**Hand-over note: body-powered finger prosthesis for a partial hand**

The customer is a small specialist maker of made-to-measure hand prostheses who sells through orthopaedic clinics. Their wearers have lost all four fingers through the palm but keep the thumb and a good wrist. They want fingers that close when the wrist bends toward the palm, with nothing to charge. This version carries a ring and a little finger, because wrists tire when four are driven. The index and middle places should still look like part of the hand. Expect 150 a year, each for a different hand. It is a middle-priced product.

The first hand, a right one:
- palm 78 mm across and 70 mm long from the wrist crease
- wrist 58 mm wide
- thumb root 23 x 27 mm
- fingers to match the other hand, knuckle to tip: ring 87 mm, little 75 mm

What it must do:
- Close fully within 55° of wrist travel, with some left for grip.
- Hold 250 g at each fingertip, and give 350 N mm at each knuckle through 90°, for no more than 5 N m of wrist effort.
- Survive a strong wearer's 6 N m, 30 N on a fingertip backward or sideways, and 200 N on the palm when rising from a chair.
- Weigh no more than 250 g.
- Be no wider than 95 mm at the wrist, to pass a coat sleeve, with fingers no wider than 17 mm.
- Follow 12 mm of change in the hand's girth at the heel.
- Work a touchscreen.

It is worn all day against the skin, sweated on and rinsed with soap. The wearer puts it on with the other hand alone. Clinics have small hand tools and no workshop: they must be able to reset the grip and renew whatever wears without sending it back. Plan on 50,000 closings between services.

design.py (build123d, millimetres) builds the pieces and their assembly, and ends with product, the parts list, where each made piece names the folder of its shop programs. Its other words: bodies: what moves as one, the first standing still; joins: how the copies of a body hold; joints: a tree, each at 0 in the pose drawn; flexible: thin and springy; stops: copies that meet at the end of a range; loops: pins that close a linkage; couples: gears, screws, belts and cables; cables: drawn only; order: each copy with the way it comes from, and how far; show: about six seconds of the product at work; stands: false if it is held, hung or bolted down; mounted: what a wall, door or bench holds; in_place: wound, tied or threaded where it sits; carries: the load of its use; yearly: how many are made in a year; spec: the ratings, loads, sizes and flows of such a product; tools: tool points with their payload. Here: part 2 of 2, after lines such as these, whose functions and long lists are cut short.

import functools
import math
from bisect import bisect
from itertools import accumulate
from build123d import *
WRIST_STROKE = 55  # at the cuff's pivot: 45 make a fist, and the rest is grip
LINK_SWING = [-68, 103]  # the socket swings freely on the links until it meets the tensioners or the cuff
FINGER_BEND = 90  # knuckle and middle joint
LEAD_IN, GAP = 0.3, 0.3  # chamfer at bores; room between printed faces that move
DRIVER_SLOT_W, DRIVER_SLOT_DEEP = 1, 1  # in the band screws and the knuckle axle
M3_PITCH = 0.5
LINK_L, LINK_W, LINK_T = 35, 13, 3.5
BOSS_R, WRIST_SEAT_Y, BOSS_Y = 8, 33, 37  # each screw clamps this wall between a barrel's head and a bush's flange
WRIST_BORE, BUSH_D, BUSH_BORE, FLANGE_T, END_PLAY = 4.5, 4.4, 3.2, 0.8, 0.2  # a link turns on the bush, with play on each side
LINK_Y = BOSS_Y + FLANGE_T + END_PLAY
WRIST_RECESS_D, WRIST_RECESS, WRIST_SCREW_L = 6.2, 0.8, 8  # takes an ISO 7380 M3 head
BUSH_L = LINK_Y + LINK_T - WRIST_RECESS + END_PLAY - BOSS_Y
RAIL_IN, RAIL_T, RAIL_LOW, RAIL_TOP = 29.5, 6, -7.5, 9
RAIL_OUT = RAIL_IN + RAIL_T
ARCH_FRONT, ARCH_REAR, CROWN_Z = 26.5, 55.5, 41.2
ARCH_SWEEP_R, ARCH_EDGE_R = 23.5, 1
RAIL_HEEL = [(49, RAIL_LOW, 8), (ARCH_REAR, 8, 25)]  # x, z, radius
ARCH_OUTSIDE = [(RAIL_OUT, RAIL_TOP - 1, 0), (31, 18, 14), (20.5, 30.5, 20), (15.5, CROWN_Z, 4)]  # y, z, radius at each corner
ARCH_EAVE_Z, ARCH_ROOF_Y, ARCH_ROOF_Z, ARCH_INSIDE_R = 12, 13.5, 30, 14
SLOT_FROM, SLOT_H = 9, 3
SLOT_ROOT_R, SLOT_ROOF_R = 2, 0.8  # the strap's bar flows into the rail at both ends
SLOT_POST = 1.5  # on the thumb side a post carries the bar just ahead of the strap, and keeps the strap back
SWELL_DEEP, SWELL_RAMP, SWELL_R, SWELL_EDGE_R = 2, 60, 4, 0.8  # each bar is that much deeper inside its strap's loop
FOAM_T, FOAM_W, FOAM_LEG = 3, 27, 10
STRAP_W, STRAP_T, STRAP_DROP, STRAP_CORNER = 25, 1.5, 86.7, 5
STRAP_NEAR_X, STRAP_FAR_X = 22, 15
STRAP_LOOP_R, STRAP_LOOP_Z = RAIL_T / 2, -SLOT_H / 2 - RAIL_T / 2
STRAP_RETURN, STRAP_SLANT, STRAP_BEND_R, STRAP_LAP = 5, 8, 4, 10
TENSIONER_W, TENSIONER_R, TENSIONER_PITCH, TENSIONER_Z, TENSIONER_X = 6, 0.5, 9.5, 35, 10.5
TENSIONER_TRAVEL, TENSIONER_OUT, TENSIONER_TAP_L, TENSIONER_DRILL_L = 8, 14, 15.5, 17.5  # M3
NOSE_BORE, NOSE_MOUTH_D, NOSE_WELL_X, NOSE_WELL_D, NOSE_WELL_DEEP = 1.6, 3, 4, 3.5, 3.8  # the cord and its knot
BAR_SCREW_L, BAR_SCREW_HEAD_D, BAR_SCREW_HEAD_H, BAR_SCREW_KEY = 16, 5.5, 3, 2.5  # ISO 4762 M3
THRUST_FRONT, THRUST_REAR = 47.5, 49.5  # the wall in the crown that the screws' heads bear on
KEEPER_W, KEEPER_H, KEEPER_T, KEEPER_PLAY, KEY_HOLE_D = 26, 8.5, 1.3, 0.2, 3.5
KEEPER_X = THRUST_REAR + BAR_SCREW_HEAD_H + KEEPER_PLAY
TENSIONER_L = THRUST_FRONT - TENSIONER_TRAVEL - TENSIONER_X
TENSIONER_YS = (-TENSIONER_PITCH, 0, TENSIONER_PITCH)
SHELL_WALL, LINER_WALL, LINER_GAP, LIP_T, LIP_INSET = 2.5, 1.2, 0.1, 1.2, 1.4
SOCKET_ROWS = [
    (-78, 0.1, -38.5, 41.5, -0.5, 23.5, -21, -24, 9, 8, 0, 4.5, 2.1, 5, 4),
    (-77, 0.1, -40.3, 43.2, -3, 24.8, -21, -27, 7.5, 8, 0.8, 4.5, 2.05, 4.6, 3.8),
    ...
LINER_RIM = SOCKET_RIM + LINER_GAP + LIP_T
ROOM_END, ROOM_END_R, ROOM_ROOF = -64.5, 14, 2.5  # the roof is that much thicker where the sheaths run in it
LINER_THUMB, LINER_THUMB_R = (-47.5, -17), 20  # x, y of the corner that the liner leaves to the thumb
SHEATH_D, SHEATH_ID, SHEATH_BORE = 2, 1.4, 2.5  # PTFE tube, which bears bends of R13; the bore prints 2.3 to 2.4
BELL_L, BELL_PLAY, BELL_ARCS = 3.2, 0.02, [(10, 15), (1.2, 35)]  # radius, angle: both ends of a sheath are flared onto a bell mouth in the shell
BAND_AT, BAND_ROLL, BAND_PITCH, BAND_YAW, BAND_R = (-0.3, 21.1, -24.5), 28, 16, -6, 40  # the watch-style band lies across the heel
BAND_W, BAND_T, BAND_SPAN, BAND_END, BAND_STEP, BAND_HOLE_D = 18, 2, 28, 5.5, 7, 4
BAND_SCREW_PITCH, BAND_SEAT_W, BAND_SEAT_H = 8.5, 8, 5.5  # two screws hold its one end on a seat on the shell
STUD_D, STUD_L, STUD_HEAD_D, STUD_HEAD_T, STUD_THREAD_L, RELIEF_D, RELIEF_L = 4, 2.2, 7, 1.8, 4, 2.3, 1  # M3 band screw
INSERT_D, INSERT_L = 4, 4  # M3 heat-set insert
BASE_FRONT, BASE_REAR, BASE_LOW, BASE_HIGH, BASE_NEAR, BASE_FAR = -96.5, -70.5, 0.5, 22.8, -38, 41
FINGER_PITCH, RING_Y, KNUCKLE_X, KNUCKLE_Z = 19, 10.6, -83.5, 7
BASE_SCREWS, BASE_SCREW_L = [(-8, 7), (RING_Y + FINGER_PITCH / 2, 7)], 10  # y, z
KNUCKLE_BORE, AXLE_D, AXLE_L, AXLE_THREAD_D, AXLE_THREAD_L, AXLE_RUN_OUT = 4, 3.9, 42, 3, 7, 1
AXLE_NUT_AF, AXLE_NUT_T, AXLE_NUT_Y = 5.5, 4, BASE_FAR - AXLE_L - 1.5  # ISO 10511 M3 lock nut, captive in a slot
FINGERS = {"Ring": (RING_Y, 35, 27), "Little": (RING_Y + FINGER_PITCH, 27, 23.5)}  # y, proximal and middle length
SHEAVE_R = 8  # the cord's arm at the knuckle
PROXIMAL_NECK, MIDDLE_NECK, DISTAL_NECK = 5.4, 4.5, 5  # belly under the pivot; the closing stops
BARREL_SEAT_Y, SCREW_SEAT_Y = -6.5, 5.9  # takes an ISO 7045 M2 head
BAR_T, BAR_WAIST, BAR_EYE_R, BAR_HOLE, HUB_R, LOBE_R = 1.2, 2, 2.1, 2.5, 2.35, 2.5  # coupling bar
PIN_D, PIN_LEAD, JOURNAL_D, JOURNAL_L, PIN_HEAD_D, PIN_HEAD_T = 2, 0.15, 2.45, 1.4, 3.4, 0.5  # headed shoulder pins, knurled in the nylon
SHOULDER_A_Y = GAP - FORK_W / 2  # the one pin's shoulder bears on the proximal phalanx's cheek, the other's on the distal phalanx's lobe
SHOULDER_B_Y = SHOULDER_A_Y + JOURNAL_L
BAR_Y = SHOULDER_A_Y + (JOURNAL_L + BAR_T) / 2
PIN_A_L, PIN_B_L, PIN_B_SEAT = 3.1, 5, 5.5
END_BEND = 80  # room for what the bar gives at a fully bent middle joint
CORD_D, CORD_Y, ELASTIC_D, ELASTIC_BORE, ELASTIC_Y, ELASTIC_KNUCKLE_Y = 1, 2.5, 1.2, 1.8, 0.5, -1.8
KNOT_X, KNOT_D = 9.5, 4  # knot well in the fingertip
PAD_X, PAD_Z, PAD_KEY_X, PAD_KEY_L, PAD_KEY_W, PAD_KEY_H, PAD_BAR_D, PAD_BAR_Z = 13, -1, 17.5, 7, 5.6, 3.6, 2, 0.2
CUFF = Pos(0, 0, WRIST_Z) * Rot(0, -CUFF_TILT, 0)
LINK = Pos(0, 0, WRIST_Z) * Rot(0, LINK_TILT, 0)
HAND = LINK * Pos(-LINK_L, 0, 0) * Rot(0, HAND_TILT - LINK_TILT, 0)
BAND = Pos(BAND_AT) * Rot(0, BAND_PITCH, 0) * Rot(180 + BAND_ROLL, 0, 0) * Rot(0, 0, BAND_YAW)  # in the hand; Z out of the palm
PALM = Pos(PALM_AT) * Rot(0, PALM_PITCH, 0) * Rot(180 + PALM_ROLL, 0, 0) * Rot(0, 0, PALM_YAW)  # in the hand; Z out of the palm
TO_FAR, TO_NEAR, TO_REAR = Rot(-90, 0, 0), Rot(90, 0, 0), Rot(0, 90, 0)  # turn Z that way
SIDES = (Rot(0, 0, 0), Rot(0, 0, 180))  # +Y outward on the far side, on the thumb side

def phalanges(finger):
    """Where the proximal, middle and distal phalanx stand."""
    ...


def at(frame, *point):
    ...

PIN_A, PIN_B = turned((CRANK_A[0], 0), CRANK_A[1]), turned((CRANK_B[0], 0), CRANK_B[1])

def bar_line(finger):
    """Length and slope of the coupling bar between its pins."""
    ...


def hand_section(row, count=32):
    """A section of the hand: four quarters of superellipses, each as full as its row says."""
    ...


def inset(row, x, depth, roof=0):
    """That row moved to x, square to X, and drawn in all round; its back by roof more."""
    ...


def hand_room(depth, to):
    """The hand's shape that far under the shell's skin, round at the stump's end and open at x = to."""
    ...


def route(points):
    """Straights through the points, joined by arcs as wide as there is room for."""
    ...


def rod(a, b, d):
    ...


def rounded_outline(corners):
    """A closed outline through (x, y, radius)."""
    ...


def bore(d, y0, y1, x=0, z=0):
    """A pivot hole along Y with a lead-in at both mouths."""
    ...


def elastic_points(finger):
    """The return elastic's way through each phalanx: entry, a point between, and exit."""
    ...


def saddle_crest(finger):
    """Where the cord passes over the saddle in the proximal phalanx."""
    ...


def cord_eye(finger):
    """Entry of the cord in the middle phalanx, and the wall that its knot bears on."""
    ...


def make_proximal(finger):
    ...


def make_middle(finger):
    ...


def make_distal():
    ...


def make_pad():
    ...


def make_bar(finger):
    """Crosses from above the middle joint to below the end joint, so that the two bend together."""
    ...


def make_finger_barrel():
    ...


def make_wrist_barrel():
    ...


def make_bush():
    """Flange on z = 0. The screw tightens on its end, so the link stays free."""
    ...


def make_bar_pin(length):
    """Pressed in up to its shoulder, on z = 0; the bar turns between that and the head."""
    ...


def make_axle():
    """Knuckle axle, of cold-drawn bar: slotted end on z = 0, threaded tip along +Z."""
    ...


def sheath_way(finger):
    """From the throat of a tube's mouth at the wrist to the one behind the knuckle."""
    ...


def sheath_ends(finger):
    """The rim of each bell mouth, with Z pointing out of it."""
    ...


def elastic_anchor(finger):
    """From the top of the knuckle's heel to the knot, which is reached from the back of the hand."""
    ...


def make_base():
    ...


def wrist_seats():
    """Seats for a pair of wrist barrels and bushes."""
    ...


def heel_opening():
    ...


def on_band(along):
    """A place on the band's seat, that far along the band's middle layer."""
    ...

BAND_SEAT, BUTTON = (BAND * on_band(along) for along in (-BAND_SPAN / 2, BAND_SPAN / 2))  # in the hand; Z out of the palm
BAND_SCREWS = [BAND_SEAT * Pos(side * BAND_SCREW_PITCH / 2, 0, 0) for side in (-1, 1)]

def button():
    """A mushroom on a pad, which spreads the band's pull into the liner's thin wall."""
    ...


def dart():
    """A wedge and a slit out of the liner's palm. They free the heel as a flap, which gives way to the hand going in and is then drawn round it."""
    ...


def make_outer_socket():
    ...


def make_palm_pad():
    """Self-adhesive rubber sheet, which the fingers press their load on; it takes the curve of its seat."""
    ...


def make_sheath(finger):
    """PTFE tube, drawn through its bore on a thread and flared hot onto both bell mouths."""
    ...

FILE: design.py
def make_inner_socket():
    with BuildPart() as part:
        add(hand_room(SHELL_WALL + LINER_GAP, LINER_RIM))
        with BuildPart():  # lip over the shell's rim
            extrude(Face(hand_section(inset(SOCKET_ROWS[-1], LINER_RIM - LIP_T, LIP_INSET))), LIP_T, dir=(1, 0, 0))
            add(heel_opening(), mode=Mode.SUBTRACT)
        add(button())
        add(hand_room(SHELL_WALL + LINER_GAP + LINER_WALL, LINER_RIM + 0.5), mode=Mode.SUBTRACT)
        add(dart(), mode=Mode.SUBTRACT)
        with BuildSketch():  # the corner that is left to the thumb
            with Locations(LINER_THUMB):
                RectangleRounded(3 * LINER_THUMB_R, 3 * LINER_THUMB_R, LINER_THUMB_R, align=Align.MAX)
        extrude(amount=40, both=True, mode=Mode.SUBTRACT)
    return part.part


BAND_HOLES = [*((side * BAND_SCREW_PITCH / 2, -BAND_SPAN / 2) for side in (-1, 1)), *((0, BAND_SPAN / 2 - k * BAND_STEP) for k in range(3))]  # across, along
BAND_FROM, BAND_TO, BAND_CORNER = -BAND_SPAN / 2 - BAND_END, BAND_SPAN / 2 + BAND_END, 4


def make_band():
    """Watch-style band, 18 mm. It draws the liner's heel toward the shell: as drawn the liner has the scan's girth."""
    with BuildPart() as part:
        with BuildSketch(Plane(on_band(BAND_TO) * Rot(90, 0, 0))):
            Rectangle(BAND_W, BAND_T, align=(Align.CENTER, Align.MIN))
        revolve(axis=Axis((0, 0, -BAND_R), (1, 0, 0)), revolution_arc=math.degrees((BAND_TO - BAND_FROM) / (BAND_R + BAND_T / 2)))
        fillet(part.edges().sort_by(SortBy.LENGTH)[:4], BAND_CORNER)
        with Locations(*(on_band(along) * Pos(across, 0, BAND_T) for across, along in BAND_HOLES)):
            Hole(BAND_HOLE_D / 2, 2 * BAND_T)
    return part.part


def make_band_screw():
    """Its shoulder, on z = 0, tightens on the insert; its head holds the band."""
    top = STUD_L + STUD_HEAD_T
    with BuildPart() as part:
        with BuildSketch(Plane.XZ):
            Polygon((0, -STUD_THREAD_L), (1.5 - LEAD_IN, -STUD_THREAD_L), (1.5, LEAD_IN - STUD_THREAD_L), (1.5, -RELIEF_L), (RELIEF_D / 2, -RELIEF_L), (RELIEF_D / 2, 0),
                    (STUD_D / 2, 0), (STUD_D / 2, STUD_L), (STUD_HEAD_D / 2, STUD_L), (STUD_HEAD_D / 2, top - 0.8), (STUD_HEAD_D / 2 - 0.8, top), (0, top), align=None)
        revolve(axis=Axis.Z)
        with Locations((0, 0, top)):
            Box(2 * STUD_HEAD_D, DRIVER_SLOT_W, 2 * DRIVER_SLOT_DEEP, mode=Mode.SUBTRACT)
    return part.part


# ---- Wrist
def make_link():
    """Inner face on y = 0, holes at both ends of X. It swings freely on both, and only keeps cuff and socket apart."""
    with BuildPart() as part:
        with BuildSketch(Plane.XZ):
            SlotCenterToCenter(LINK_L, LINK_W)
        extrude(amount=-LINK_T)
        fillet(part.faces().sort_by(Axis.Y)[-1].edges(), 0.5)
        for x in (-LINK_L / 2, LINK_L / 2):
            add([bore(WRIST_BORE, 0, LINK_T, x), rod((x, LINK_T - WRIST_RECESS, 0), (x, LINK_T, 0), WRIST_RECESS_D)], mode=Mode.SUBTRACT)
    return part.part


def both_sides(corners):
    return [*corners, *((-y, z, r) for y, z, r in reversed(corners))]


def arch_inside():
    return rounded_outline(both_sides([(RAIL_IN, -12, 0), (RAIL_IN, ARCH_EAVE_Z, ARCH_INSIDE_R), (ARCH_ROOF_Y, ARCH_ROOF_Z, ARCH_INSIDE_R)]))


def strap_slot(front, rear):
    """A slot over a round bar that lies along X. Its ends are rounded, since the strap's pull and the link's thrust bend the rail most there."""
    with BuildPart() as slot:
        with BuildSketch(Plane.YZ.offset(front)):
            Rectangle(3 * RAIL_T, SLOT_H + STRAP_LOOP_R, align=(Align.CENTER, Align.MIN))
            Circle(STRAP_LOOP_R, mode=Mode.SUBTRACT)
        extrude(amount=rear - front)
        fillet(slot.edges().filter_by(GeomType.CIRCLE), SLOT_ROOT_R)
        fillet(slot.edges().filter_by(Axis.Y).group_by(Axis.Z)[-1], SLOT_ROOF_R)
    return slot.part


def bar_swell():
    """Deepens a rail's bar under a strap whose front edge is on x = 0."""
    low, ramp = RAIL_LOW - SWELL_DEEP, SWELL_DEEP / math.tan(math.radians(SWELL_RAMP))
    with BuildPart() as swell:
        with BuildSketch(Plane.XZ):
            add(rounded_outline([(-ramp, RAIL_LOW + SWELL_DEEP, 0), (ramp, low, SWELL_R), (STRAP_W - ramp, low, SWELL_R), (STRAP_W + ramp, RAIL_LOW + SWELL_DEEP, 0)]))
        extrude(amount=RAIL_T / 2, both=True)
        fillet(swell.faces().sort_by(Axis.Z)[0].edges().filter_by(Axis.X), SWELL_EDGE_R)
    return swell.part


def make_cuff():
    with BuildPart() as part:
        with BuildSketch(Plane.YZ.offset(-1)):
            add(rounded_outline(both_sides([(RAIL_OUT, -10, 0), *ARCH_OUTSIDE])))
        extrude(amount=ARCH_REAR + 2)
        with BuildSketch(Plane.XZ):
            add(rounded_outline([(0, RAIL_LOW, 0), *RAIL_HEEL, (ARCH_REAR, CROWN_Z + 1, 0), (ARCH_FRONT, CROWN_Z + 1, 0),
                                 (ARCH_FRONT, RAIL_TOP, ARCH_SWEEP_R), (2.5, RAIL_TOP, 0), (0, RAIL_TOP - 1.5, 0)]))
        extrude(amount=BOSS_Y, both=True, mode=Mode.INTERSECT)
        front = part.edges().filter_by_position(Axis.X, 0, ARCH_FRONT + GAP).filter_by_position(Axis.Z, RAIL_TOP + 2, CROWN_Z + 1)
        fillet(front - front.filter_by(Axis.Y).sort_by(Axis.Z)[:1], ARCH_EDGE_R)
        with BuildSketch(Plane.YZ.offset(-1)):
            add(arch_inside())
        extrude(amount=ARCH_REAR + 2, mode=Mode.SUBTRACT)
        fillet(part.faces().filter_by(Axis.X).sort_by(Axis.X)[-1].edges(), 0.8)
        rail_y = RAIL_IN + RAIL_T / 2
        for y, x in ((-rail_y, STRAP_NEAR_X), (rail_y, STRAP_FAR_X)):  # each slot is just as long as its strap needs
            with Locations((x, y, 0)):
                add(bar_swell())
            with Locations((x, y, STRAP_LOOP_Z)):
                add(strap_slot(-SLOT_ROOT_R, STRAP_W + SLOT_ROOT_R), mode=Mode.SUBTRACT)
        with Locations((0, -rail_y, STRAP_LOOP_Z)):  # on the thumb side the slot runs on beyond its post
            add(strap_slot(SLOT_FROM, STRAP_NEAR_X - SLOT_ROOT_R - SLOT_POST), mode=Mode.SUBTRACT)
        add([rod((0, side * RAIL_IN, 0), (0, side * (LINK_Y - GAP), 0), 2 * BOSS_R) for side in (1, -1)])
        add(wrist_seats(), mode=Mode.SUBTRACT)
        for x, play, length, taper in ((ARCH_FRONT - 1, 0.25, THRUST_FRONT - ARCH_FRONT + 1, 0), (ARCH_FRONT - 1, 0.75, 1.6, 18)):  # tensioner channels, and their lead-in
            with BuildSketch(Plane.YZ.offset(x)):
                with Locations(*((y, TENSIONER_Z) for y in TENSIONER_YS)):
                    RectangleRounded(TENSIONER_W + 2 * play, TENSIONER_W + 2 * play, TENSIONER_R + play)
            extrude(amount=length, taper=taper, mode=Mode.SUBTRACT)
        with Locations(*(Pos(ARCH_REAR, y, TENSIONER_Z) * TO_REAR for y in TENSIONER_YS)):
            CounterBoreHole(1.7, BAR_SCREW_HEAD_D / 2 + GAP, ARCH_REAR - THRUST_REAR, ARCH_REAR - THRUST_FRONT + 1)
        with Locations((KEEPER_X + KEEPER_T / 2, 0, ARCH_ROOF_Z + KEEPER_H + KEEPER_PLAY)):  # the keeper's slot, which the pad closes
            Box(KEEPER_T + 2 * KEEPER_PLAY, KEEPER_W + 2 * KEEPER_PLAY, 2 * KEEPER_H, align=(Align.CENTER, Align.CENTER, Align.MAX), mode=Mode.SUBTRACT)
    return part.part


def make_keeper():
    """Slides up behind the three bar screws and keeps their heads in; the key goes through its holes."""
    with BuildPart() as part:
        with BuildSketch(Plane.YZ):
            RectangleRounded(KEEPER_W, KEEPER_H, 1, align=(Align.CENTER, Align.MIN))
            with Locations(*((y, TENSIONER_Z - ARCH_ROOF_Z) for y in TENSIONER_YS)):
                Circle(KEY_HOLE_D / 2, mode=Mode.SUBTRACT)
        extrude(amount=KEEPER_T)
    return part.part


ARCH_SLOPE = math.degrees(math.atan2(ARCH_ROOF_Z - ARCH_EAVE_Z, RAIL_IN - ARCH_ROOF_Y))
ARCH_FLAT = ARCH_ROOF_Y - ARCH_INSIDE_R * math.tan(math.radians(ARCH_SLOPE / 2))


def make_cuff_pad():
    """Self-adhesive closed-cell foam under the arch."""
    slope, flat = ARCH_SLOPE, ARCH_FLAT
    with BuildPart() as part:
        with BuildSketch(Plane.YZ):
            with BuildLine():
                roof = Line((0, ARCH_ROOF_Z), (flat, ARCH_ROOF_Z))
                bend = JernArc(roof @ 1, roof % 1, ARCH_INSIDE_R, -slope)
                leg = PolarLine(bend @ 1, FOAM_LEG, -slope)
                edge = PolarLine(leg @ 1, FOAM_T, -slope - 90)
                leg = PolarLine(edge @ 1, FOAM_LEG, 180 - slope)
                bend = JernArc(leg @ 1, leg % 1, ARCH_INSIDE_R - FOAM_T, slope)
                Polyline(bend @ 1, (0, ARCH_ROOF_Z - FOAM_T), roof @ 0)
            make_face()
            mirror(about=Plane.YZ)
        extrude(amount=FOAM_W)
    return part.part


STRAP_BENDS = 2 * STRAP_BEND_R + STRAP_T  # the two bends of each slanted leg
STRAP_DIAGONAL = (STRAP_LOOP_R - 0.015 - STRAP_BENDS * (1 - math.cos(math.radians(STRAP_SLANT)))) / math.sin(math.radians(STRAP_SLANT))
STRAP_SEAM = STRAP_RETURN + STRAP_BENDS * math.sin(math.radians(STRAP_SLANT)) + STRAP_DIAGONAL * math.cos(math.radians(STRAP_SLANT))
STRAP_HANG = STRAP_DROP + STRAP_LOOP_Z - STRAP_SEAM


def make_strap():
    """25 mm hook or loop tape, turned round the rail's bar (along X through the origin); both legs close in to the seam under it."""
    with BuildPart() as part:
        with BuildSketch(Plane.YZ):
            with BuildLine():
                outer = STRAP_LOOP_R + STRAP_T
                for r in (outer, STRAP_LOOP_R):
                    ThreePointArc((-r, 0), (0, r), (r, 0))
                for side, tail in ((-1, STRAP_HANG), (1, STRAP_LAP)):
                    ends = []
                    for r, first, second in ((outer, STRAP_BEND_R + STRAP_T, STRAP_BEND_R), (STRAP_LOOP_R, STRAP_BEND_R, STRAP_BEND_R + STRAP_T)):
                        run = Line((side * r, 0), (side * r, -STRAP_RETURN))
                        run = JernArc(run @ 1, run % 1, first, -side * STRAP_SLANT)
                        run = PolarLine(run @ 1, STRAP_DIAGONAL, -90 - side * STRAP_SLANT)
                        run = JernArc(run @ 1, run % 1, second, side * STRAP_SLANT)
                        ends.append(PolarLine(run @ 1, tail, -90) @ 1)
                    Line(*ends)
            make_face()
        extrude(amount=STRAP_W)
        fillet(part.edges().filter_by(Axis.Y).group_by(Axis.Z)[0], STRAP_CORNER)
    return part.part


def drilling(start, way, d, depth):
    """A blind hole with the point of a 118 degree drill."""
    with BuildPart() as hole:
        with Locations(Plane(start, z_dir=way)):
            Cylinder(d / 2, depth, align=(Align.CENTER, Align.CENTER, Align.MIN))
        with Locations(Plane(start, z_dir=way).offset(depth)):
            Cone(d / 2, 0, 0.3 * d, align=(Align.CENTER, Align.CENTER, Align.MIN))
    return hole.part


def make_tensioner():
    """The threaded bar: square aluminium, tapped M3 for its screw. The cord enters the nose, on x = 0, and is knotted in a well underneath."""
    with BuildPart() as part:
        with BuildSketch(Plane.YZ):
            RectangleRounded(TENSIONER_W, TENSIONER_W, TENSIONER_R)
        extrude(amount=TENSIONER_L)
        with Locations(Plane.YZ.reverse()):
            CounterSinkHole(NOSE_BORE / 2, NOSE_MOUTH_D / 2, NOSE_WELL_X, 90)
        add(drilling((NOSE_WELL_X, 0, -TENSIONER_W / 2), (0, 0, 1), NOSE_WELL_D, NOSE_WELL_DEEP), mode=Mode.SUBTRACT)
        add(drilling((TENSIONER_L, 0, 0), (-1, 0, 0), 3 - M3_PITCH, TENSIONER_DRILL_L), mode=Mode.SUBTRACT)
        with Locations(Pos(TENSIONER_L, 0, 0) * TO_REAR):
            Hole(1.5, TENSIONER_TAP_L)
    return part.part


# ---- Bought parts
def make_screw(d, length, head_d, head_h, key, cross=False):
    """Button or pan head; the shank points to -Z."""
    with BuildPart() as part:
        with BuildSketch(Plane.XZ):
            with BuildLine():
                rim = 0.4 * head_h if cross else 0.25
                Polyline((head_d / 2, rim), (head_d / 2, 0), (d / 2, 0), (d / 2, 0.3 - length), (d / 2 - 0.3, -length), (0, -length), (0, head_h), (0.25 * head_d, head_h))
                RadiusArc((0.25 * head_d, head_h), (head_d / 2, rim), head_d / 2)
            make_face()
        revolve(axis=Axis.Z)
        with BuildSketch(Plane.XY.offset(head_h)):
            if cross:
                Rectangle(key, 0.45)
                Rectangle(0.45, key)
            else:
                RegularPolygon(key / 2, 6, major_radius=False)
        extrude(amount=-0.65 * head_h, mode=Mode.SUBTRACT)
    return part.part


def make_bar_screw():
    with BuildPart() as part:
        Cylinder(BAR_SCREW_HEAD_D / 2, BAR_SCREW_HEAD_H, align=(Align.CENTER, Align.CENTER, Align.MIN))
        Cylinder(1.5, BAR_SCREW_L, align=(Align.CENTER, Align.CENTER, Align.MAX))
        chamfer([part.edges().filter_by(GeomType.CIRCLE).sort_by(Axis.Z)[k] for k in (0, -1)], LEAD_IN)
        with BuildSketch(Plane.XY.offset(BAR_SCREW_HEAD_H)):
            RegularPolygon(BAR_SCREW_KEY / 2, 6, major_radius=False)
        extrude(amount=-1.5, mode=Mode.SUBTRACT)
    return part.part


def make_base_screw():
    with BuildPart() as part:
        with BuildSketch(Plane.XZ):
            Polygon((0, 0), (0, -BASE_SCREW_L), (1.5 - LEAD_IN, -BASE_SCREW_L), (1.5, LEAD_IN - BASE_SCREW_L), (1.5, -1.86), (3.36, 0), align=None)
        revolve(axis=Axis.Z)
        with BuildSketch():
            RegularPolygon(1, 6, major_radius=False)
        extrude(amount=-1.3, mode=Mode.SUBTRACT)
    return part.part


def make_axle_nut():
    with BuildPart() as part:
        with BuildSketch():
            RegularPolygon(AXLE_NUT_AF / 2, 6, major_radius=False, rotation=30)
        extrude(amount=2.4)
        Cylinder(2.6, AXLE_NUT_T, align=(Align.CENTER, Align.CENTER, Align.MIN))  # collar with the nylon ring
        chamfer(part.edges().sort_by(Axis.Z)[-1], 0.4)
        Hole(AXLE_THREAD_D / 2)
    return part.part


def make_insert():
    with BuildPart() as part:
        Cylinder(INSERT_D / 2, INSERT_L, align=(Align.CENTER, Align.CENTER, Align.MAX))
        Hole(1.5)
    return part.part


def bar_place(finger):
    return phalanges(finger)[1] * Pos(PIN_A[0], BAR_Y, PIN_A[1]) * Rot(0, -bar_line(finger)[1], 0) * TO_NEAR


if __name__ == "__main__":
    distal, pad, link, strap, tensioner = make_distal(), make_pad(), make_link(), make_strap(), make_tensioner()
    finger_barrel, wrist_barrel, bush, short_pin, long_pin = make_finger_barrel(), make_wrist_barrel(), make_bush(), make_bar_pin(PIN_A_L), make_bar_pin(PIN_B_L)
    finger_screw, button_screw = make_screw(2, 4, 4, 1.6, 2, cross=True), make_screw(3, WRIST_SCREW_L, 5.7, 1.65, 2)
    band_screw, bar_screw, base_screw, insert = make_band_screw(), make_bar_screw(), make_base_screw(), make_insert()
    ring, little = phalanges("Ring"), phalanges("Little")
    finger_pivots = [*ring[1:], *little[1:]]
    wrist_pivots = [frame * side for frame in (CUFF, HAND) for side in SIDES]
    adjusters = [CUFF * Pos(0, y, TENSIONER_Z) for y in TENSIONER_YS]
    band_holes = [HAND * screw for screw in BAND_SCREWS]
    strap_y = RAIL_IN + RAIL_T / 2
    assembly = Compound(children=[
        CUFF * make_cuff(),  # Cuff-1
        CUFF * Pos((ARCH_FRONT + ARCH_REAR - FOAM_W) / 2, 0, 0) * make_cuff_pad(),  # Cuff pad-1
        CUFF * Pos(STRAP_NEAR_X, -strap_y, STRAP_LOOP_Z) * strap,  # Loop strap-1
        CUFF * Pos(STRAP_FAR_X, strap_y, STRAP_LOOP_Z) * strap,  # Hook strap-1
        *[place * Pos(TENSIONER_X, 0, 0) * tensioner for place in adjusters],  # Tensioner
        *[place * Pos(THRUST_REAR, 0, 0) * TO_REAR * bar_screw for place in adjusters],  # Bar screw
        CUFF * Pos(KEEPER_X, 0, ARCH_ROOF_Z) * make_keeper(),  # Screw keeper-1
        *[LINK * Pos(-LINK_L / 2, 0, 0) * side * Pos(0, LINK_Y, 0) * link for side in SIDES],  # Side link
        *[place * Pos(0, WRIST_SEAT_Y, 0) * TO_FAR * wrist_barrel for place in wrist_pivots],  # Wrist barrel
        *[place * Pos(0, BOSS_Y, 0) * TO_FAR * bush for place in wrist_pivots],  # Pivot bush
        *[place * Pos(0, BOSS_Y + BUSH_L, 0) * TO_FAR * button_screw for place in wrist_pivots[:2]],  # Cuff pivot screw
        *[place * Pos(0, BOSS_Y + BUSH_L, 0) * TO_FAR * button_screw for place in wrist_pivots[2:]],  # Socket pivot screw
        HAND * make_outer_socket(),  # Outer socket-1
        HAND * make_inner_socket(),  # Inner socket-1
        HAND * make_sheath("Ring"),  # Ring sheath-1
        HAND * make_sheath("Little"),  # Little sheath-1

        HAND * PALM * make_palm_pad(),  # Palm pad-1
        HAND * BAND * make_band(),  # Watch band-1
        *[place * insert for place in band_holes],  # Insert
        *[place * band_screw for place in band_holes],  # Band screw
        HAND * make_base(),  # Finger base-1
        *[HAND * Pos(BASE_REAR, y, z) * TO_REAR * insert for y, z in BASE_SCREWS],  # Insert
        *[HAND * Pos(ROOM_END, y, z) * TO_REAR * base_screw for y, z in BASE_SCREWS],  # Base screw
        HAND * Pos(KNUCKLE_X, BASE_FAR, KNUCKLE_Z) * TO_NEAR * make_axle(),  # Knuckle axle-1
        HAND * Pos(KNUCKLE_X, AXLE_NUT_Y, KNUCKLE_Z) * TO_NEAR * make_axle_nut(),  # Axle nut-1
        ring[0] * make_proximal("Ring"),  # Ring proximal phalanx-1
        ring[1] * make_middle("Ring"),  # Ring middle phalanx-1
        bar_place("Ring") * make_bar("Ring"),  # Ring bar-1
        little[0] * make_proximal("Little"),  # Little proximal phalanx-1
        little[1] * make_middle("Little"),  # Little middle phalanx-1
        bar_place("Little") * make_bar("Little"),  # Little bar-1
        *[finger[2] * distal for finger in (ring, little)],  # Distal phalanx
        *[finger[2] * pad for finger in (ring, little)],  # Fingertip pad
        *[place * Pos(0, BARREL_SEAT_Y, 0) * TO_FAR * finger_barrel for place in finger_pivots],  # Finger barrel
        *[place * Pos(0, SCREW_SEAT_Y, 0) * TO_FAR * finger_screw for place in finger_pivots],  # Finger screw
        *[finger[1] * Pos(PIN_A[0], SHOULDER_A_Y, PIN_A[1]) * TO_NEAR * short_pin for finger in (ring, little)],  # Bar pin
        *[finger[2] * Pos(PIN_B[0], SHOULDER_B_Y, PIN_B[1]) * TO_FAR * long_pin for finger in (ring, little)],  # Long bar pin
    ])


# ---- Cords and elastics
def run(body, frame, points):
    """A cable's points and directions along a route that is fixed in one body."""
    edges = route([at(frame, *p) for p in points])
    return [[body, list(e @ t), list(e % t)] for e in edges[::2] for t in ((0, 1) if e.length > 3 or e is edges[0] or e is edges[-1] else (0.5,))]


def cord(finger, tensioner):
    """From its knot in the tensioner, through its sheath, round the sheave and over the saddle to its knot in the middle phalanx.
    The slack tail, which the knot is pulled out by, is tucked into the fingertip."""
    (first, second, third), name, y = phalanges(finger), finger.lower(), TENSIONER_YS[tensioner - 1]
    nose, mouth = at(CUFF, TENSIONER_X - 0.3, y, TENSIONER_Z), at(HAND, *sheath_ends(finger)[0].origin)
    groove = [first * Rot(0, -angle, 0) * Pos(SHEAVE_R, CORD_Y, 0) for angle in (235, 275)]
    return {"d": CORD_D, "finish": "white plastic", "through": [
        *run(f"tensioner {tensioner}", CUFF, [(TENSIONER_X + NOSE_WELL_X, y, TENSIONER_Z), (TENSIONER_X + 0.5, y, TENSIONER_Z)]),
        [f"tensioner {tensioner}", list(nose + (mouth - nose) / 10), list((mouth - nose).normalized())],
        ["links", list(mouth + (nose - mouth) / 10), list((mouth - nose).normalized())],  # the open span swings with the links
        *run("hand", HAND, sheath_way(finger)),
        *([f"{name} proximal", list(place.position), way(place, 0, 0, 1)] for place in groove),
        [f"{name} proximal", list(at(first, *saddle_crest(finger))), way(first, 1, 0, 0.1)],
        *run(f"{name} middle", second, cord_eye(finger)),
        *run(f"{name} distal", third, [(PIN_B[0], CORD_Y, PIN_B[1] - LOBE_R - CORD_D), (KNOT_X - 1, 0.5, -DISTAL_NECK - 2), (KNOT_X, 0, -2)])]}


def elastic(finger):
    """Polyurethane, knotted in the base and in the fingertip, a third longer than it is free: about 3 N open the finger."""
    name, through = finger.lower(), run("hand", HAND, elastic_anchor(finger)[::-1])
    for part, frame, points in zip(("proximal", "middle", "distal"), phalanges(finger), elastic_points(finger)):
        points = [(1, *points[0][1:]), *points[1:-1], (points[-1][0] - 1, *points[-1][1:])]
        through += run(f"{name} {part}", frame, points)
    return {"d": ELASTIC_D, "finish": "black rubber", "through": through}


# ---- Product
def way(frame, *direction):
    return list(at(frame, *direction) - frame.position)


def copies(name, *numbers):
    return [f"{name}-{n}" for n in numbers]


def printed(folder):
    return {"folder": folder, "material": "PA12", "finish": "black plastic"}


def stainless(folder, grade=303):
    return {"folder": folder, "material": f"stainless steel {grade}", "finish": "stainless steel"}


def a2(name, finish="stainless steel"):
    """A bought fastener of A2 stainless steel, bright or black-oxidised."""
    return {"bought": name, "material": "stainless steel 304", "finish": finish}


def thread(male, d, pitch, start, end):
    return {"male": male, "d": d, "pitch": pitch, "from": list(start), "to": list(end)}


def hinge(name, on, moves, frame, span, **more):
    return {"name": name, "type": "hinge", "on": on, "moves": moves, "at": list(frame.position), "axis": [0, -1, 0], "range": span, **more}


def put(names, frame, direction, travel):
    return {"put": [names] if isinstance(names, str) else names, "from": way(frame, *direction), "travel": travel}


CLOSED = {"Ring": (90, 82), "Little": (90, 76)}  # knuckle and middle joint in a fist, just short of the palm pad
bodies, joints, stops, loops, couples, joins, finger_steps, adjuster_steps = {}, [], [], [], [], [], [], []
for n, finger in enumerate(FINGERS, 1):
    name, (first, second, third) = finger.lower(), phalanges(finger)
    proximal, middle, bar = (f"{finger} {piece}-1" for piece in ("proximal phalanx", "middle phalanx", "bar"))
    tip, tip_pad, pin_a, pin_b = f"Distal phalanx-{n}", f"Fingertip pad-{n}", f"Bar pin-{n}", f"Long bar pin-{n}"
    barrels, screws = copies("Finger barrel", 2 * n - 1, 2 * n), copies("Finger screw", 2 * n - 1, 2 * n)
    bodies |= {f"{name} proximal": [proximal, barrels[0], screws[0], pin_a], f"{name} middle": [middle, barrels[1], screws[1]],
               f"{name} distal": [tip, tip_pad, pin_b], f"{name} bar": [bar]}
    joins += [[barrels[0], proximal, "press"], [barrels[1], middle, "press"], [pin_a, proximal, "press"], [pin_b, tip, "press"], [tip_pad, tip, "overmould"]]  # knurls
    joints += [hinge(f"{name} knuckle", "hand", f"{name} proximal", first, [0, FINGER_BEND]),
               hinge(f"{name} middle joint", f"{name} proximal", f"{name} middle", second, [0, FINGER_BEND]),
               hinge(f"{name} end joint", f"{name} middle", f"{name} distal", third, [0, END_BEND]),
               hinge(f"{name} bar pin", f"{name} proximal", f"{name} bar", bar_place(finger), [-5, FINGER_BEND + 10])]
    loops += [{"between": [f"{name} bar", f"{name} distal"], "at": list(at(third, PIN_B[0], BAR_Y - BAR_T / 2, PIN_B[1])), "axis": [0, -1, 0]}]
    stops += [{"joint": f"{name} {joint}", "at": angle, "between": pair} for angle in (0, FINGER_BEND)
              for joint, pair in (("knuckle", [proximal, "Finger base-1"]), ("middle joint", [middle, proximal]))]
    # Both wrist pivots draw the cord, and knuckle and middle joint share it freely
    couples += [{"follows": f"{name} {joint}", "drive": "cuff pivot", "ratio": angle / WRIST_STROKE, "cable": True}
                for joint, angle in zip(("knuckle", "middle joint"), CLOSED[finger])]
    # Stainless runs on stainless in the bar's two eyes: they go together with food-grade PTFE grease, which is renewed from outside with each new cord
    finger_steps += [{"group": f"{name} tip", "steps": [{"put": [tip]}, put(tip_pad, third, (0, 0, -1), 6)]}, {"group": f"{name} finger", "steps": [
        {"put": [proximal]}, put(bar, second, (1, 0, 0), 12), {"put": [pin_a], "path": [way(second, 0, PIN_A_L + JOURNAL_L + 0.2, 0), way(second, 12, 0, 0)]},
        put(middle, bar_place(finger), (1, 0, 0), 45), put(barrels[0], second, (0, -1, 0), 16), put(screws[0], second, (0, 1, 0), 8),
        put(f"@{name} tip", third, (1, 0, 0), 15), put(barrels[1], third, (0, -1, 0), 16), put(screws[1], third, (0, 1, 0), 8), put(pin_b, third, (0, -1, 0), 12)]},
        put(f"@{name} finger", first, (1, 0, -0.4), 25)]
for n, y in enumerate(TENSIONER_YS, 1):
    slider, screw = f"Tensioner-{n}", f"Bar screw-{n}"
    bodies |= {f"tensioner {n}": [slider], f"adjuster {n}": [screw]}
    place = {"on": "cuff", "at": list(at(CUFF, THRUST_FRONT, y, TENSIONER_Z)), "axis": way(CUFF, 1, 0, 0), "after": {"cuff pivot": 20}}
    span = [-TENSIONER_OUT, TENSIONER_TRAVEL]  # turned back, the tensioner runs off its thread and comes out
    joints += [{"name": f"adjuster {n}", "type": "hinge", "moves": f"adjuster {n}", "range": [-360 * travel / M3_PITCH for travel in span[::-1]], **place},
               {"name": f"tensioner {n}", "type": "slide", "moves": f"tensioner {n}", "range": span, "comes_out": True, **place}]
    couples += [{"follows": f"tensioner {n}", "drive": f"adjuster {n}", "ratio": -M3_PITCH / 360, "between": [slider, screw]}]
    stops += [{"joint": f"tensioner {n}", "at": TENSIONER_TRAVEL, "between": [slider, "Cuff-1"]}]
    adjuster_steps += [put(slider, CUFF, (-1, 0, 0), 18), put(screw, CUFF, (1, 0, 0), 25)]

HAND_PIECES = ["Outer socket-1", "Inner socket-1", "Ring sheath-1", "Little sheath-1", "Palm pad-1", "Watch band-1", "Finger base-1", "Knuckle axle-1", "Axle nut-1",
               *copies("Insert", 1, 2, 3, 4), *copies("Band screw", 1, 2), *copies("Base screw", 1, 2),
               *copies("Wrist barrel", 3, 4), *copies("Pivot bush", 3, 4), *copies("Socket pivot screw", 1, 2)]

product = {
    "name": "Transmetacarpal finger prosthesis",
    "yearly": 150,
    "pieces": {
        "Cuff": printed("cuff"),
        "Cuff pad": {"folder": "cuff_pad", "material": "foam", "finish": "black foam"},
        "Loop strap": {"folder": "strap", "material": "fabric", "finish": "#202020 fabric"},
        "Hook strap": {"folder": "strap", "material": "fabric", "finish": "#202020 fabric"},
        "Tensioner": {"folder": "tensioner", "material": "aluminium 6061-T6", "finish": "#181818 anodised",
                      "threads": [thread(False, 3, M3_PITCH, (TENSIONER_L, 0, 0), (TENSIONER_L - TENSIONER_TAP_L, 0, 0))]},
        "Bar screw": a2(f"ISO4762 M3x{BAR_SCREW_L}"),
        "Screw keeper": printed("screw_keeper"),
        "Side link": printed("side_link"),
        "Wrist barrel": stainless("wrist_barrel"),
        "Pivot bush": stainless("pivot_bush"),
        "Cuff pivot screw": a2(f"ISO7380 M3x{WRIST_SCREW_L}", "blackened steel"),
        "Socket pivot screw": a2(f"ISO7380 M3x{WRIST_SCREW_L}"),
        "Outer socket": printed("outer_socket"),
        "Inner socket": {**printed("inner_socket"), "flexible": True},
        **{f"{finger} sheath": {"bought": f"PTFE tube {SHEATH_D} x {SHEATH_ID}, {Wire(route(sheath_way(finger))).length + 2 * BELL_L:.0f} long",
                                "material": "PTFE", "finish": "black plastic", "flexible": True} for finger in FINGERS},
        "Palm pad": {"folder": "palm_pad", "material": "rubber EPDM", "finish": "black rubber"},
        "Watch band": {"folder": "watch_band", "material": "silicone", "finish": "black rubber"},
        "Insert": {"bought": "INSERT M3x4"},
        "Band screw": {**stainless("band_screw"), "threads": [thread(True, 3, M3_PITCH, (0, 0, -STUD_THREAD_L), (0, 0, -RELIEF_L))]},
        "Finger base": printed("finger_base"),
        "Axle nut": a2("ISO10511 M3"),
        "Base screw": a2(f"ISO10642 M3x{BASE_SCREW_L}"),
        "Knuckle axle": {**stainless("knuckle_axle"), "threads": [thread(True, AXLE_THREAD_D, M3_PITCH, (0, 0, AXLE_L + AXLE_RUN_OUT), (0, 0, AXLE_L + AXLE_THREAD_L))]},
        "Ring proximal phalanx": printed("ring_proximal"),
        "Ring middle phalanx": printed("ring_middle"),
        "Ring bar": stainless("ring_bar", 304),
        "Little proximal phalanx": printed("little_proximal"),
        "Little middle phalanx": printed("little_middle"),
        "Little bar": stainless("little_bar", 304),
        "Distal phalanx": printed("distal"),
        "Fingertip pad": {"folder": "fingertip_pad", "material": "silicone", "finish": "black rubber"},  # carbon-filled, to work a touchscreen
        "Finger barrel": stainless("finger_barrel"),
        "Finger screw": a2("ISO7045 M2x4", "blackened steel"),
        "Bar pin": stainless("bar_pin"),
        "Long bar pin": stainless("long_bar_pin"),
    },
    "bodies": {"cuff": ["Cuff-1"], "links": copies("Side link", 1, 2), "hand": HAND_PIECES, **bodies},
    "joins": [["Cuff pad-1", "Cuff-1", "glue"], ["Palm pad-1", "Outer socket-1", "glue"],  # their own adhesive backing
              ["Loop strap-1", "Cuff-1", "sew"], ["Hook strap-1", "Cuff-1", "sew"],  # each is sewn to itself round the rail's bar
              # The barrels are pressed in on their knurls; the inserts are melted in
              *([barrel, "Cuff-1", "press"] for barrel in copies("Wrist barrel", 1, 2)), *([barrel, "Outer socket-1", "press"] for barrel in copies("Wrist barrel", 3, 4)),
              *([insert, "Outer socket-1", "press"] for insert in copies("Insert", 1, 2)), *([insert, "Finger base-1", "press"] for insert in copies("Insert", 3, 4)), *joins],
    # The wearer's wrist holds and moves both pivots. It works the rear one, on the arm's axis: as drawn it is bent back, and at 35 hand and forearm are in line.
    # The front one follows the wrist's shifting centre; pad and straps keep the cuff square. The links have no stops, and the two pivots together go further back
    # than a wrist does, so leaning on the palm loads the wearer's own wrist. The rear pivot's range is the cords' stroke: behind it they go slack
    "joints": [hinge("cuff pivot", "cuff", "links", CUFF, [0, WRIST_STROKE], holds_by="hand"), hinge("wrist", "links", "hand", HAND, LINK_SWING, holds_by="hand"), *joints],
    "stops": stops,
    "loops": loops,
    "couples": couples,
    # There is no supply, motor or sensor: the wrist draws the two nylon cords, and the two elastics open the fingers. The first tensioner is spare.
    # Cords and elastics are threaded and knotted last, and changed from outside.
    "cables": [cord("Ring", 2), cord("Little", 3), elastic("Ring"), elastic("Little")],
    "tools": [{"on": f"Fingertip pad-{n}", "at": list(at(phalanges(finger)[2], PAD_KEY_X, 0, -5)), "payload_kg": 0.25} for n, finger in enumerate(FINGERS, 1)],
    "order": [  # every screw goes in with a thread locker that suits plastics: M3 at 0.3 N m, M2 at 0.15
        {"put": ["Cuff-1"]}, *adjuster_steps, put("Screw keeper-1", CUFF, (0, 0, -1), 50),
        put("Wrist barrel-1", CUFF, (0, -1, 0), 15), put("Wrist barrel-2", CUFF, (0, 1, 0), 15),
        put("Cuff pad-1", CUFF, (0, 0, -1), 45), {"put": ["Loop strap-1", "Hook strap-1"], "in_place": "threaded"},
        {"group": "hand", "steps": [
            {"put": ["Outer socket-1"]}, put(copies("Insert", 1, 2), HAND * BAND_SEAT, (0, 0, 1), 12), put("Palm pad-1", HAND * PALM, (0, 0, 1), 10),
            {"put": ["Ring sheath-1", "Little sheath-1"], "in_place": "threaded"},
            put("Wrist barrel-3", HAND, (0, -1, 0), 15), put("Wrist barrel-4", HAND, (0, 1, 0), 15),
            {"group": "fingers", "steps": [{"put": ["Finger base-1"]}, put(copies("Insert", 3, 4), HAND, (1, 0, 0), 10), *finger_steps,
                                           put("Axle nut-1", HAND, (0, 0, -1), 12), put("Knuckle axle-1", HAND, (0, 1, 0), 55)]},
            put("@fingers", HAND, (-1, 0, 0), 20), put(copies("Base screw", 1, 2), HAND, (1, 0, 0), 90),
            put("Inner socket-1", HAND, (1, 0, 0), 90),  # it is rolled in at its dart to go in, and springs out against the shell
            put("Watch band-1", HAND * BAND, (0, 0, 1), 10), put(copies("Band screw", 1, 2), HAND * BAND_SEAT, (0, 0, 1), 12)]},
        put("@hand", HAND, (-1, 0, 0), 40),
        put(copies("Pivot bush", 1, 3), CUFF, (0, 1, 0), 10), put("Side link-1", CUFF, (0, 1, 0), 12), put(["Cuff pivot screw-1", "Socket pivot screw-1"], CUFF, (0, 1, 0), 12),
        put(copies("Pivot bush", 2, 4), CUFF, (0, -1, 0), 10), put("Side link-2", CUFF, (0, -1, 0), 12), put(["Cuff pivot screw-2", "Socket pivot screw-2"], CUFF, (0, -1, 0), 12)],
    "show": [{"move": {"wrist": wrist, "cuff pivot": cuff}, "seconds": seconds}
             for cuff, wrist, seconds in ((28, 0, 1), (0, 0, 1), (WRIST_STROKE, 0, 1.6), (WRIST_STROKE, 10, 0.8), (0, 0, 1.6))],
    "stands": False,
    "mounted": ["Cuff-1", "Inner socket-1"],  # the one is strapped to the forearm, the other worn on the hand
    "carries": [{"on": [f"Fingertip pad-{n}"], "newtons": 2.5, "way": way(phalanges(finger)[2], 0, 0, 1)} for n, finger in enumerate(FINGERS, 1)],
    "spec": {
        "grams": 215,
        "loads": [*({"on": f"Distal phalanx-{n}", "newtons": 30, "way": way(phalanges(finger)[2], *push), "at": list(at(phalanges(finger)[2], PAD_X, 0, 0))}
                    for n, finger in enumerate(FINGERS, 1) for push in ((0, 0, 1), (0, 1, 0))),  # bent backward and sideways
                  *({"on": f"Tensioner-{n}", "newtons": 100, "way": way(CUFF, -1, 0, -0.3), "at": list(at(CUFF, TENSIONER_X, TENSIONER_YS[n - 1], TENSIONER_Z))}
                    for n in (2, 3)),  # the cords' pull at the wrist's full effort
                  {"on": "Outer socket-1", "newtons": 200, "way": way(HAND * PALM, 0, 0, -1), "at": list((HAND * PALM).position)}],  # the palm, rising from a chair
        "work": [{"drive": "cuff pivot", "by": "hand", "out": f"{finger.lower()} knuckle", "travel": FINGER_BEND, "newtons": 350} for finger in FINGERS],
    },
}
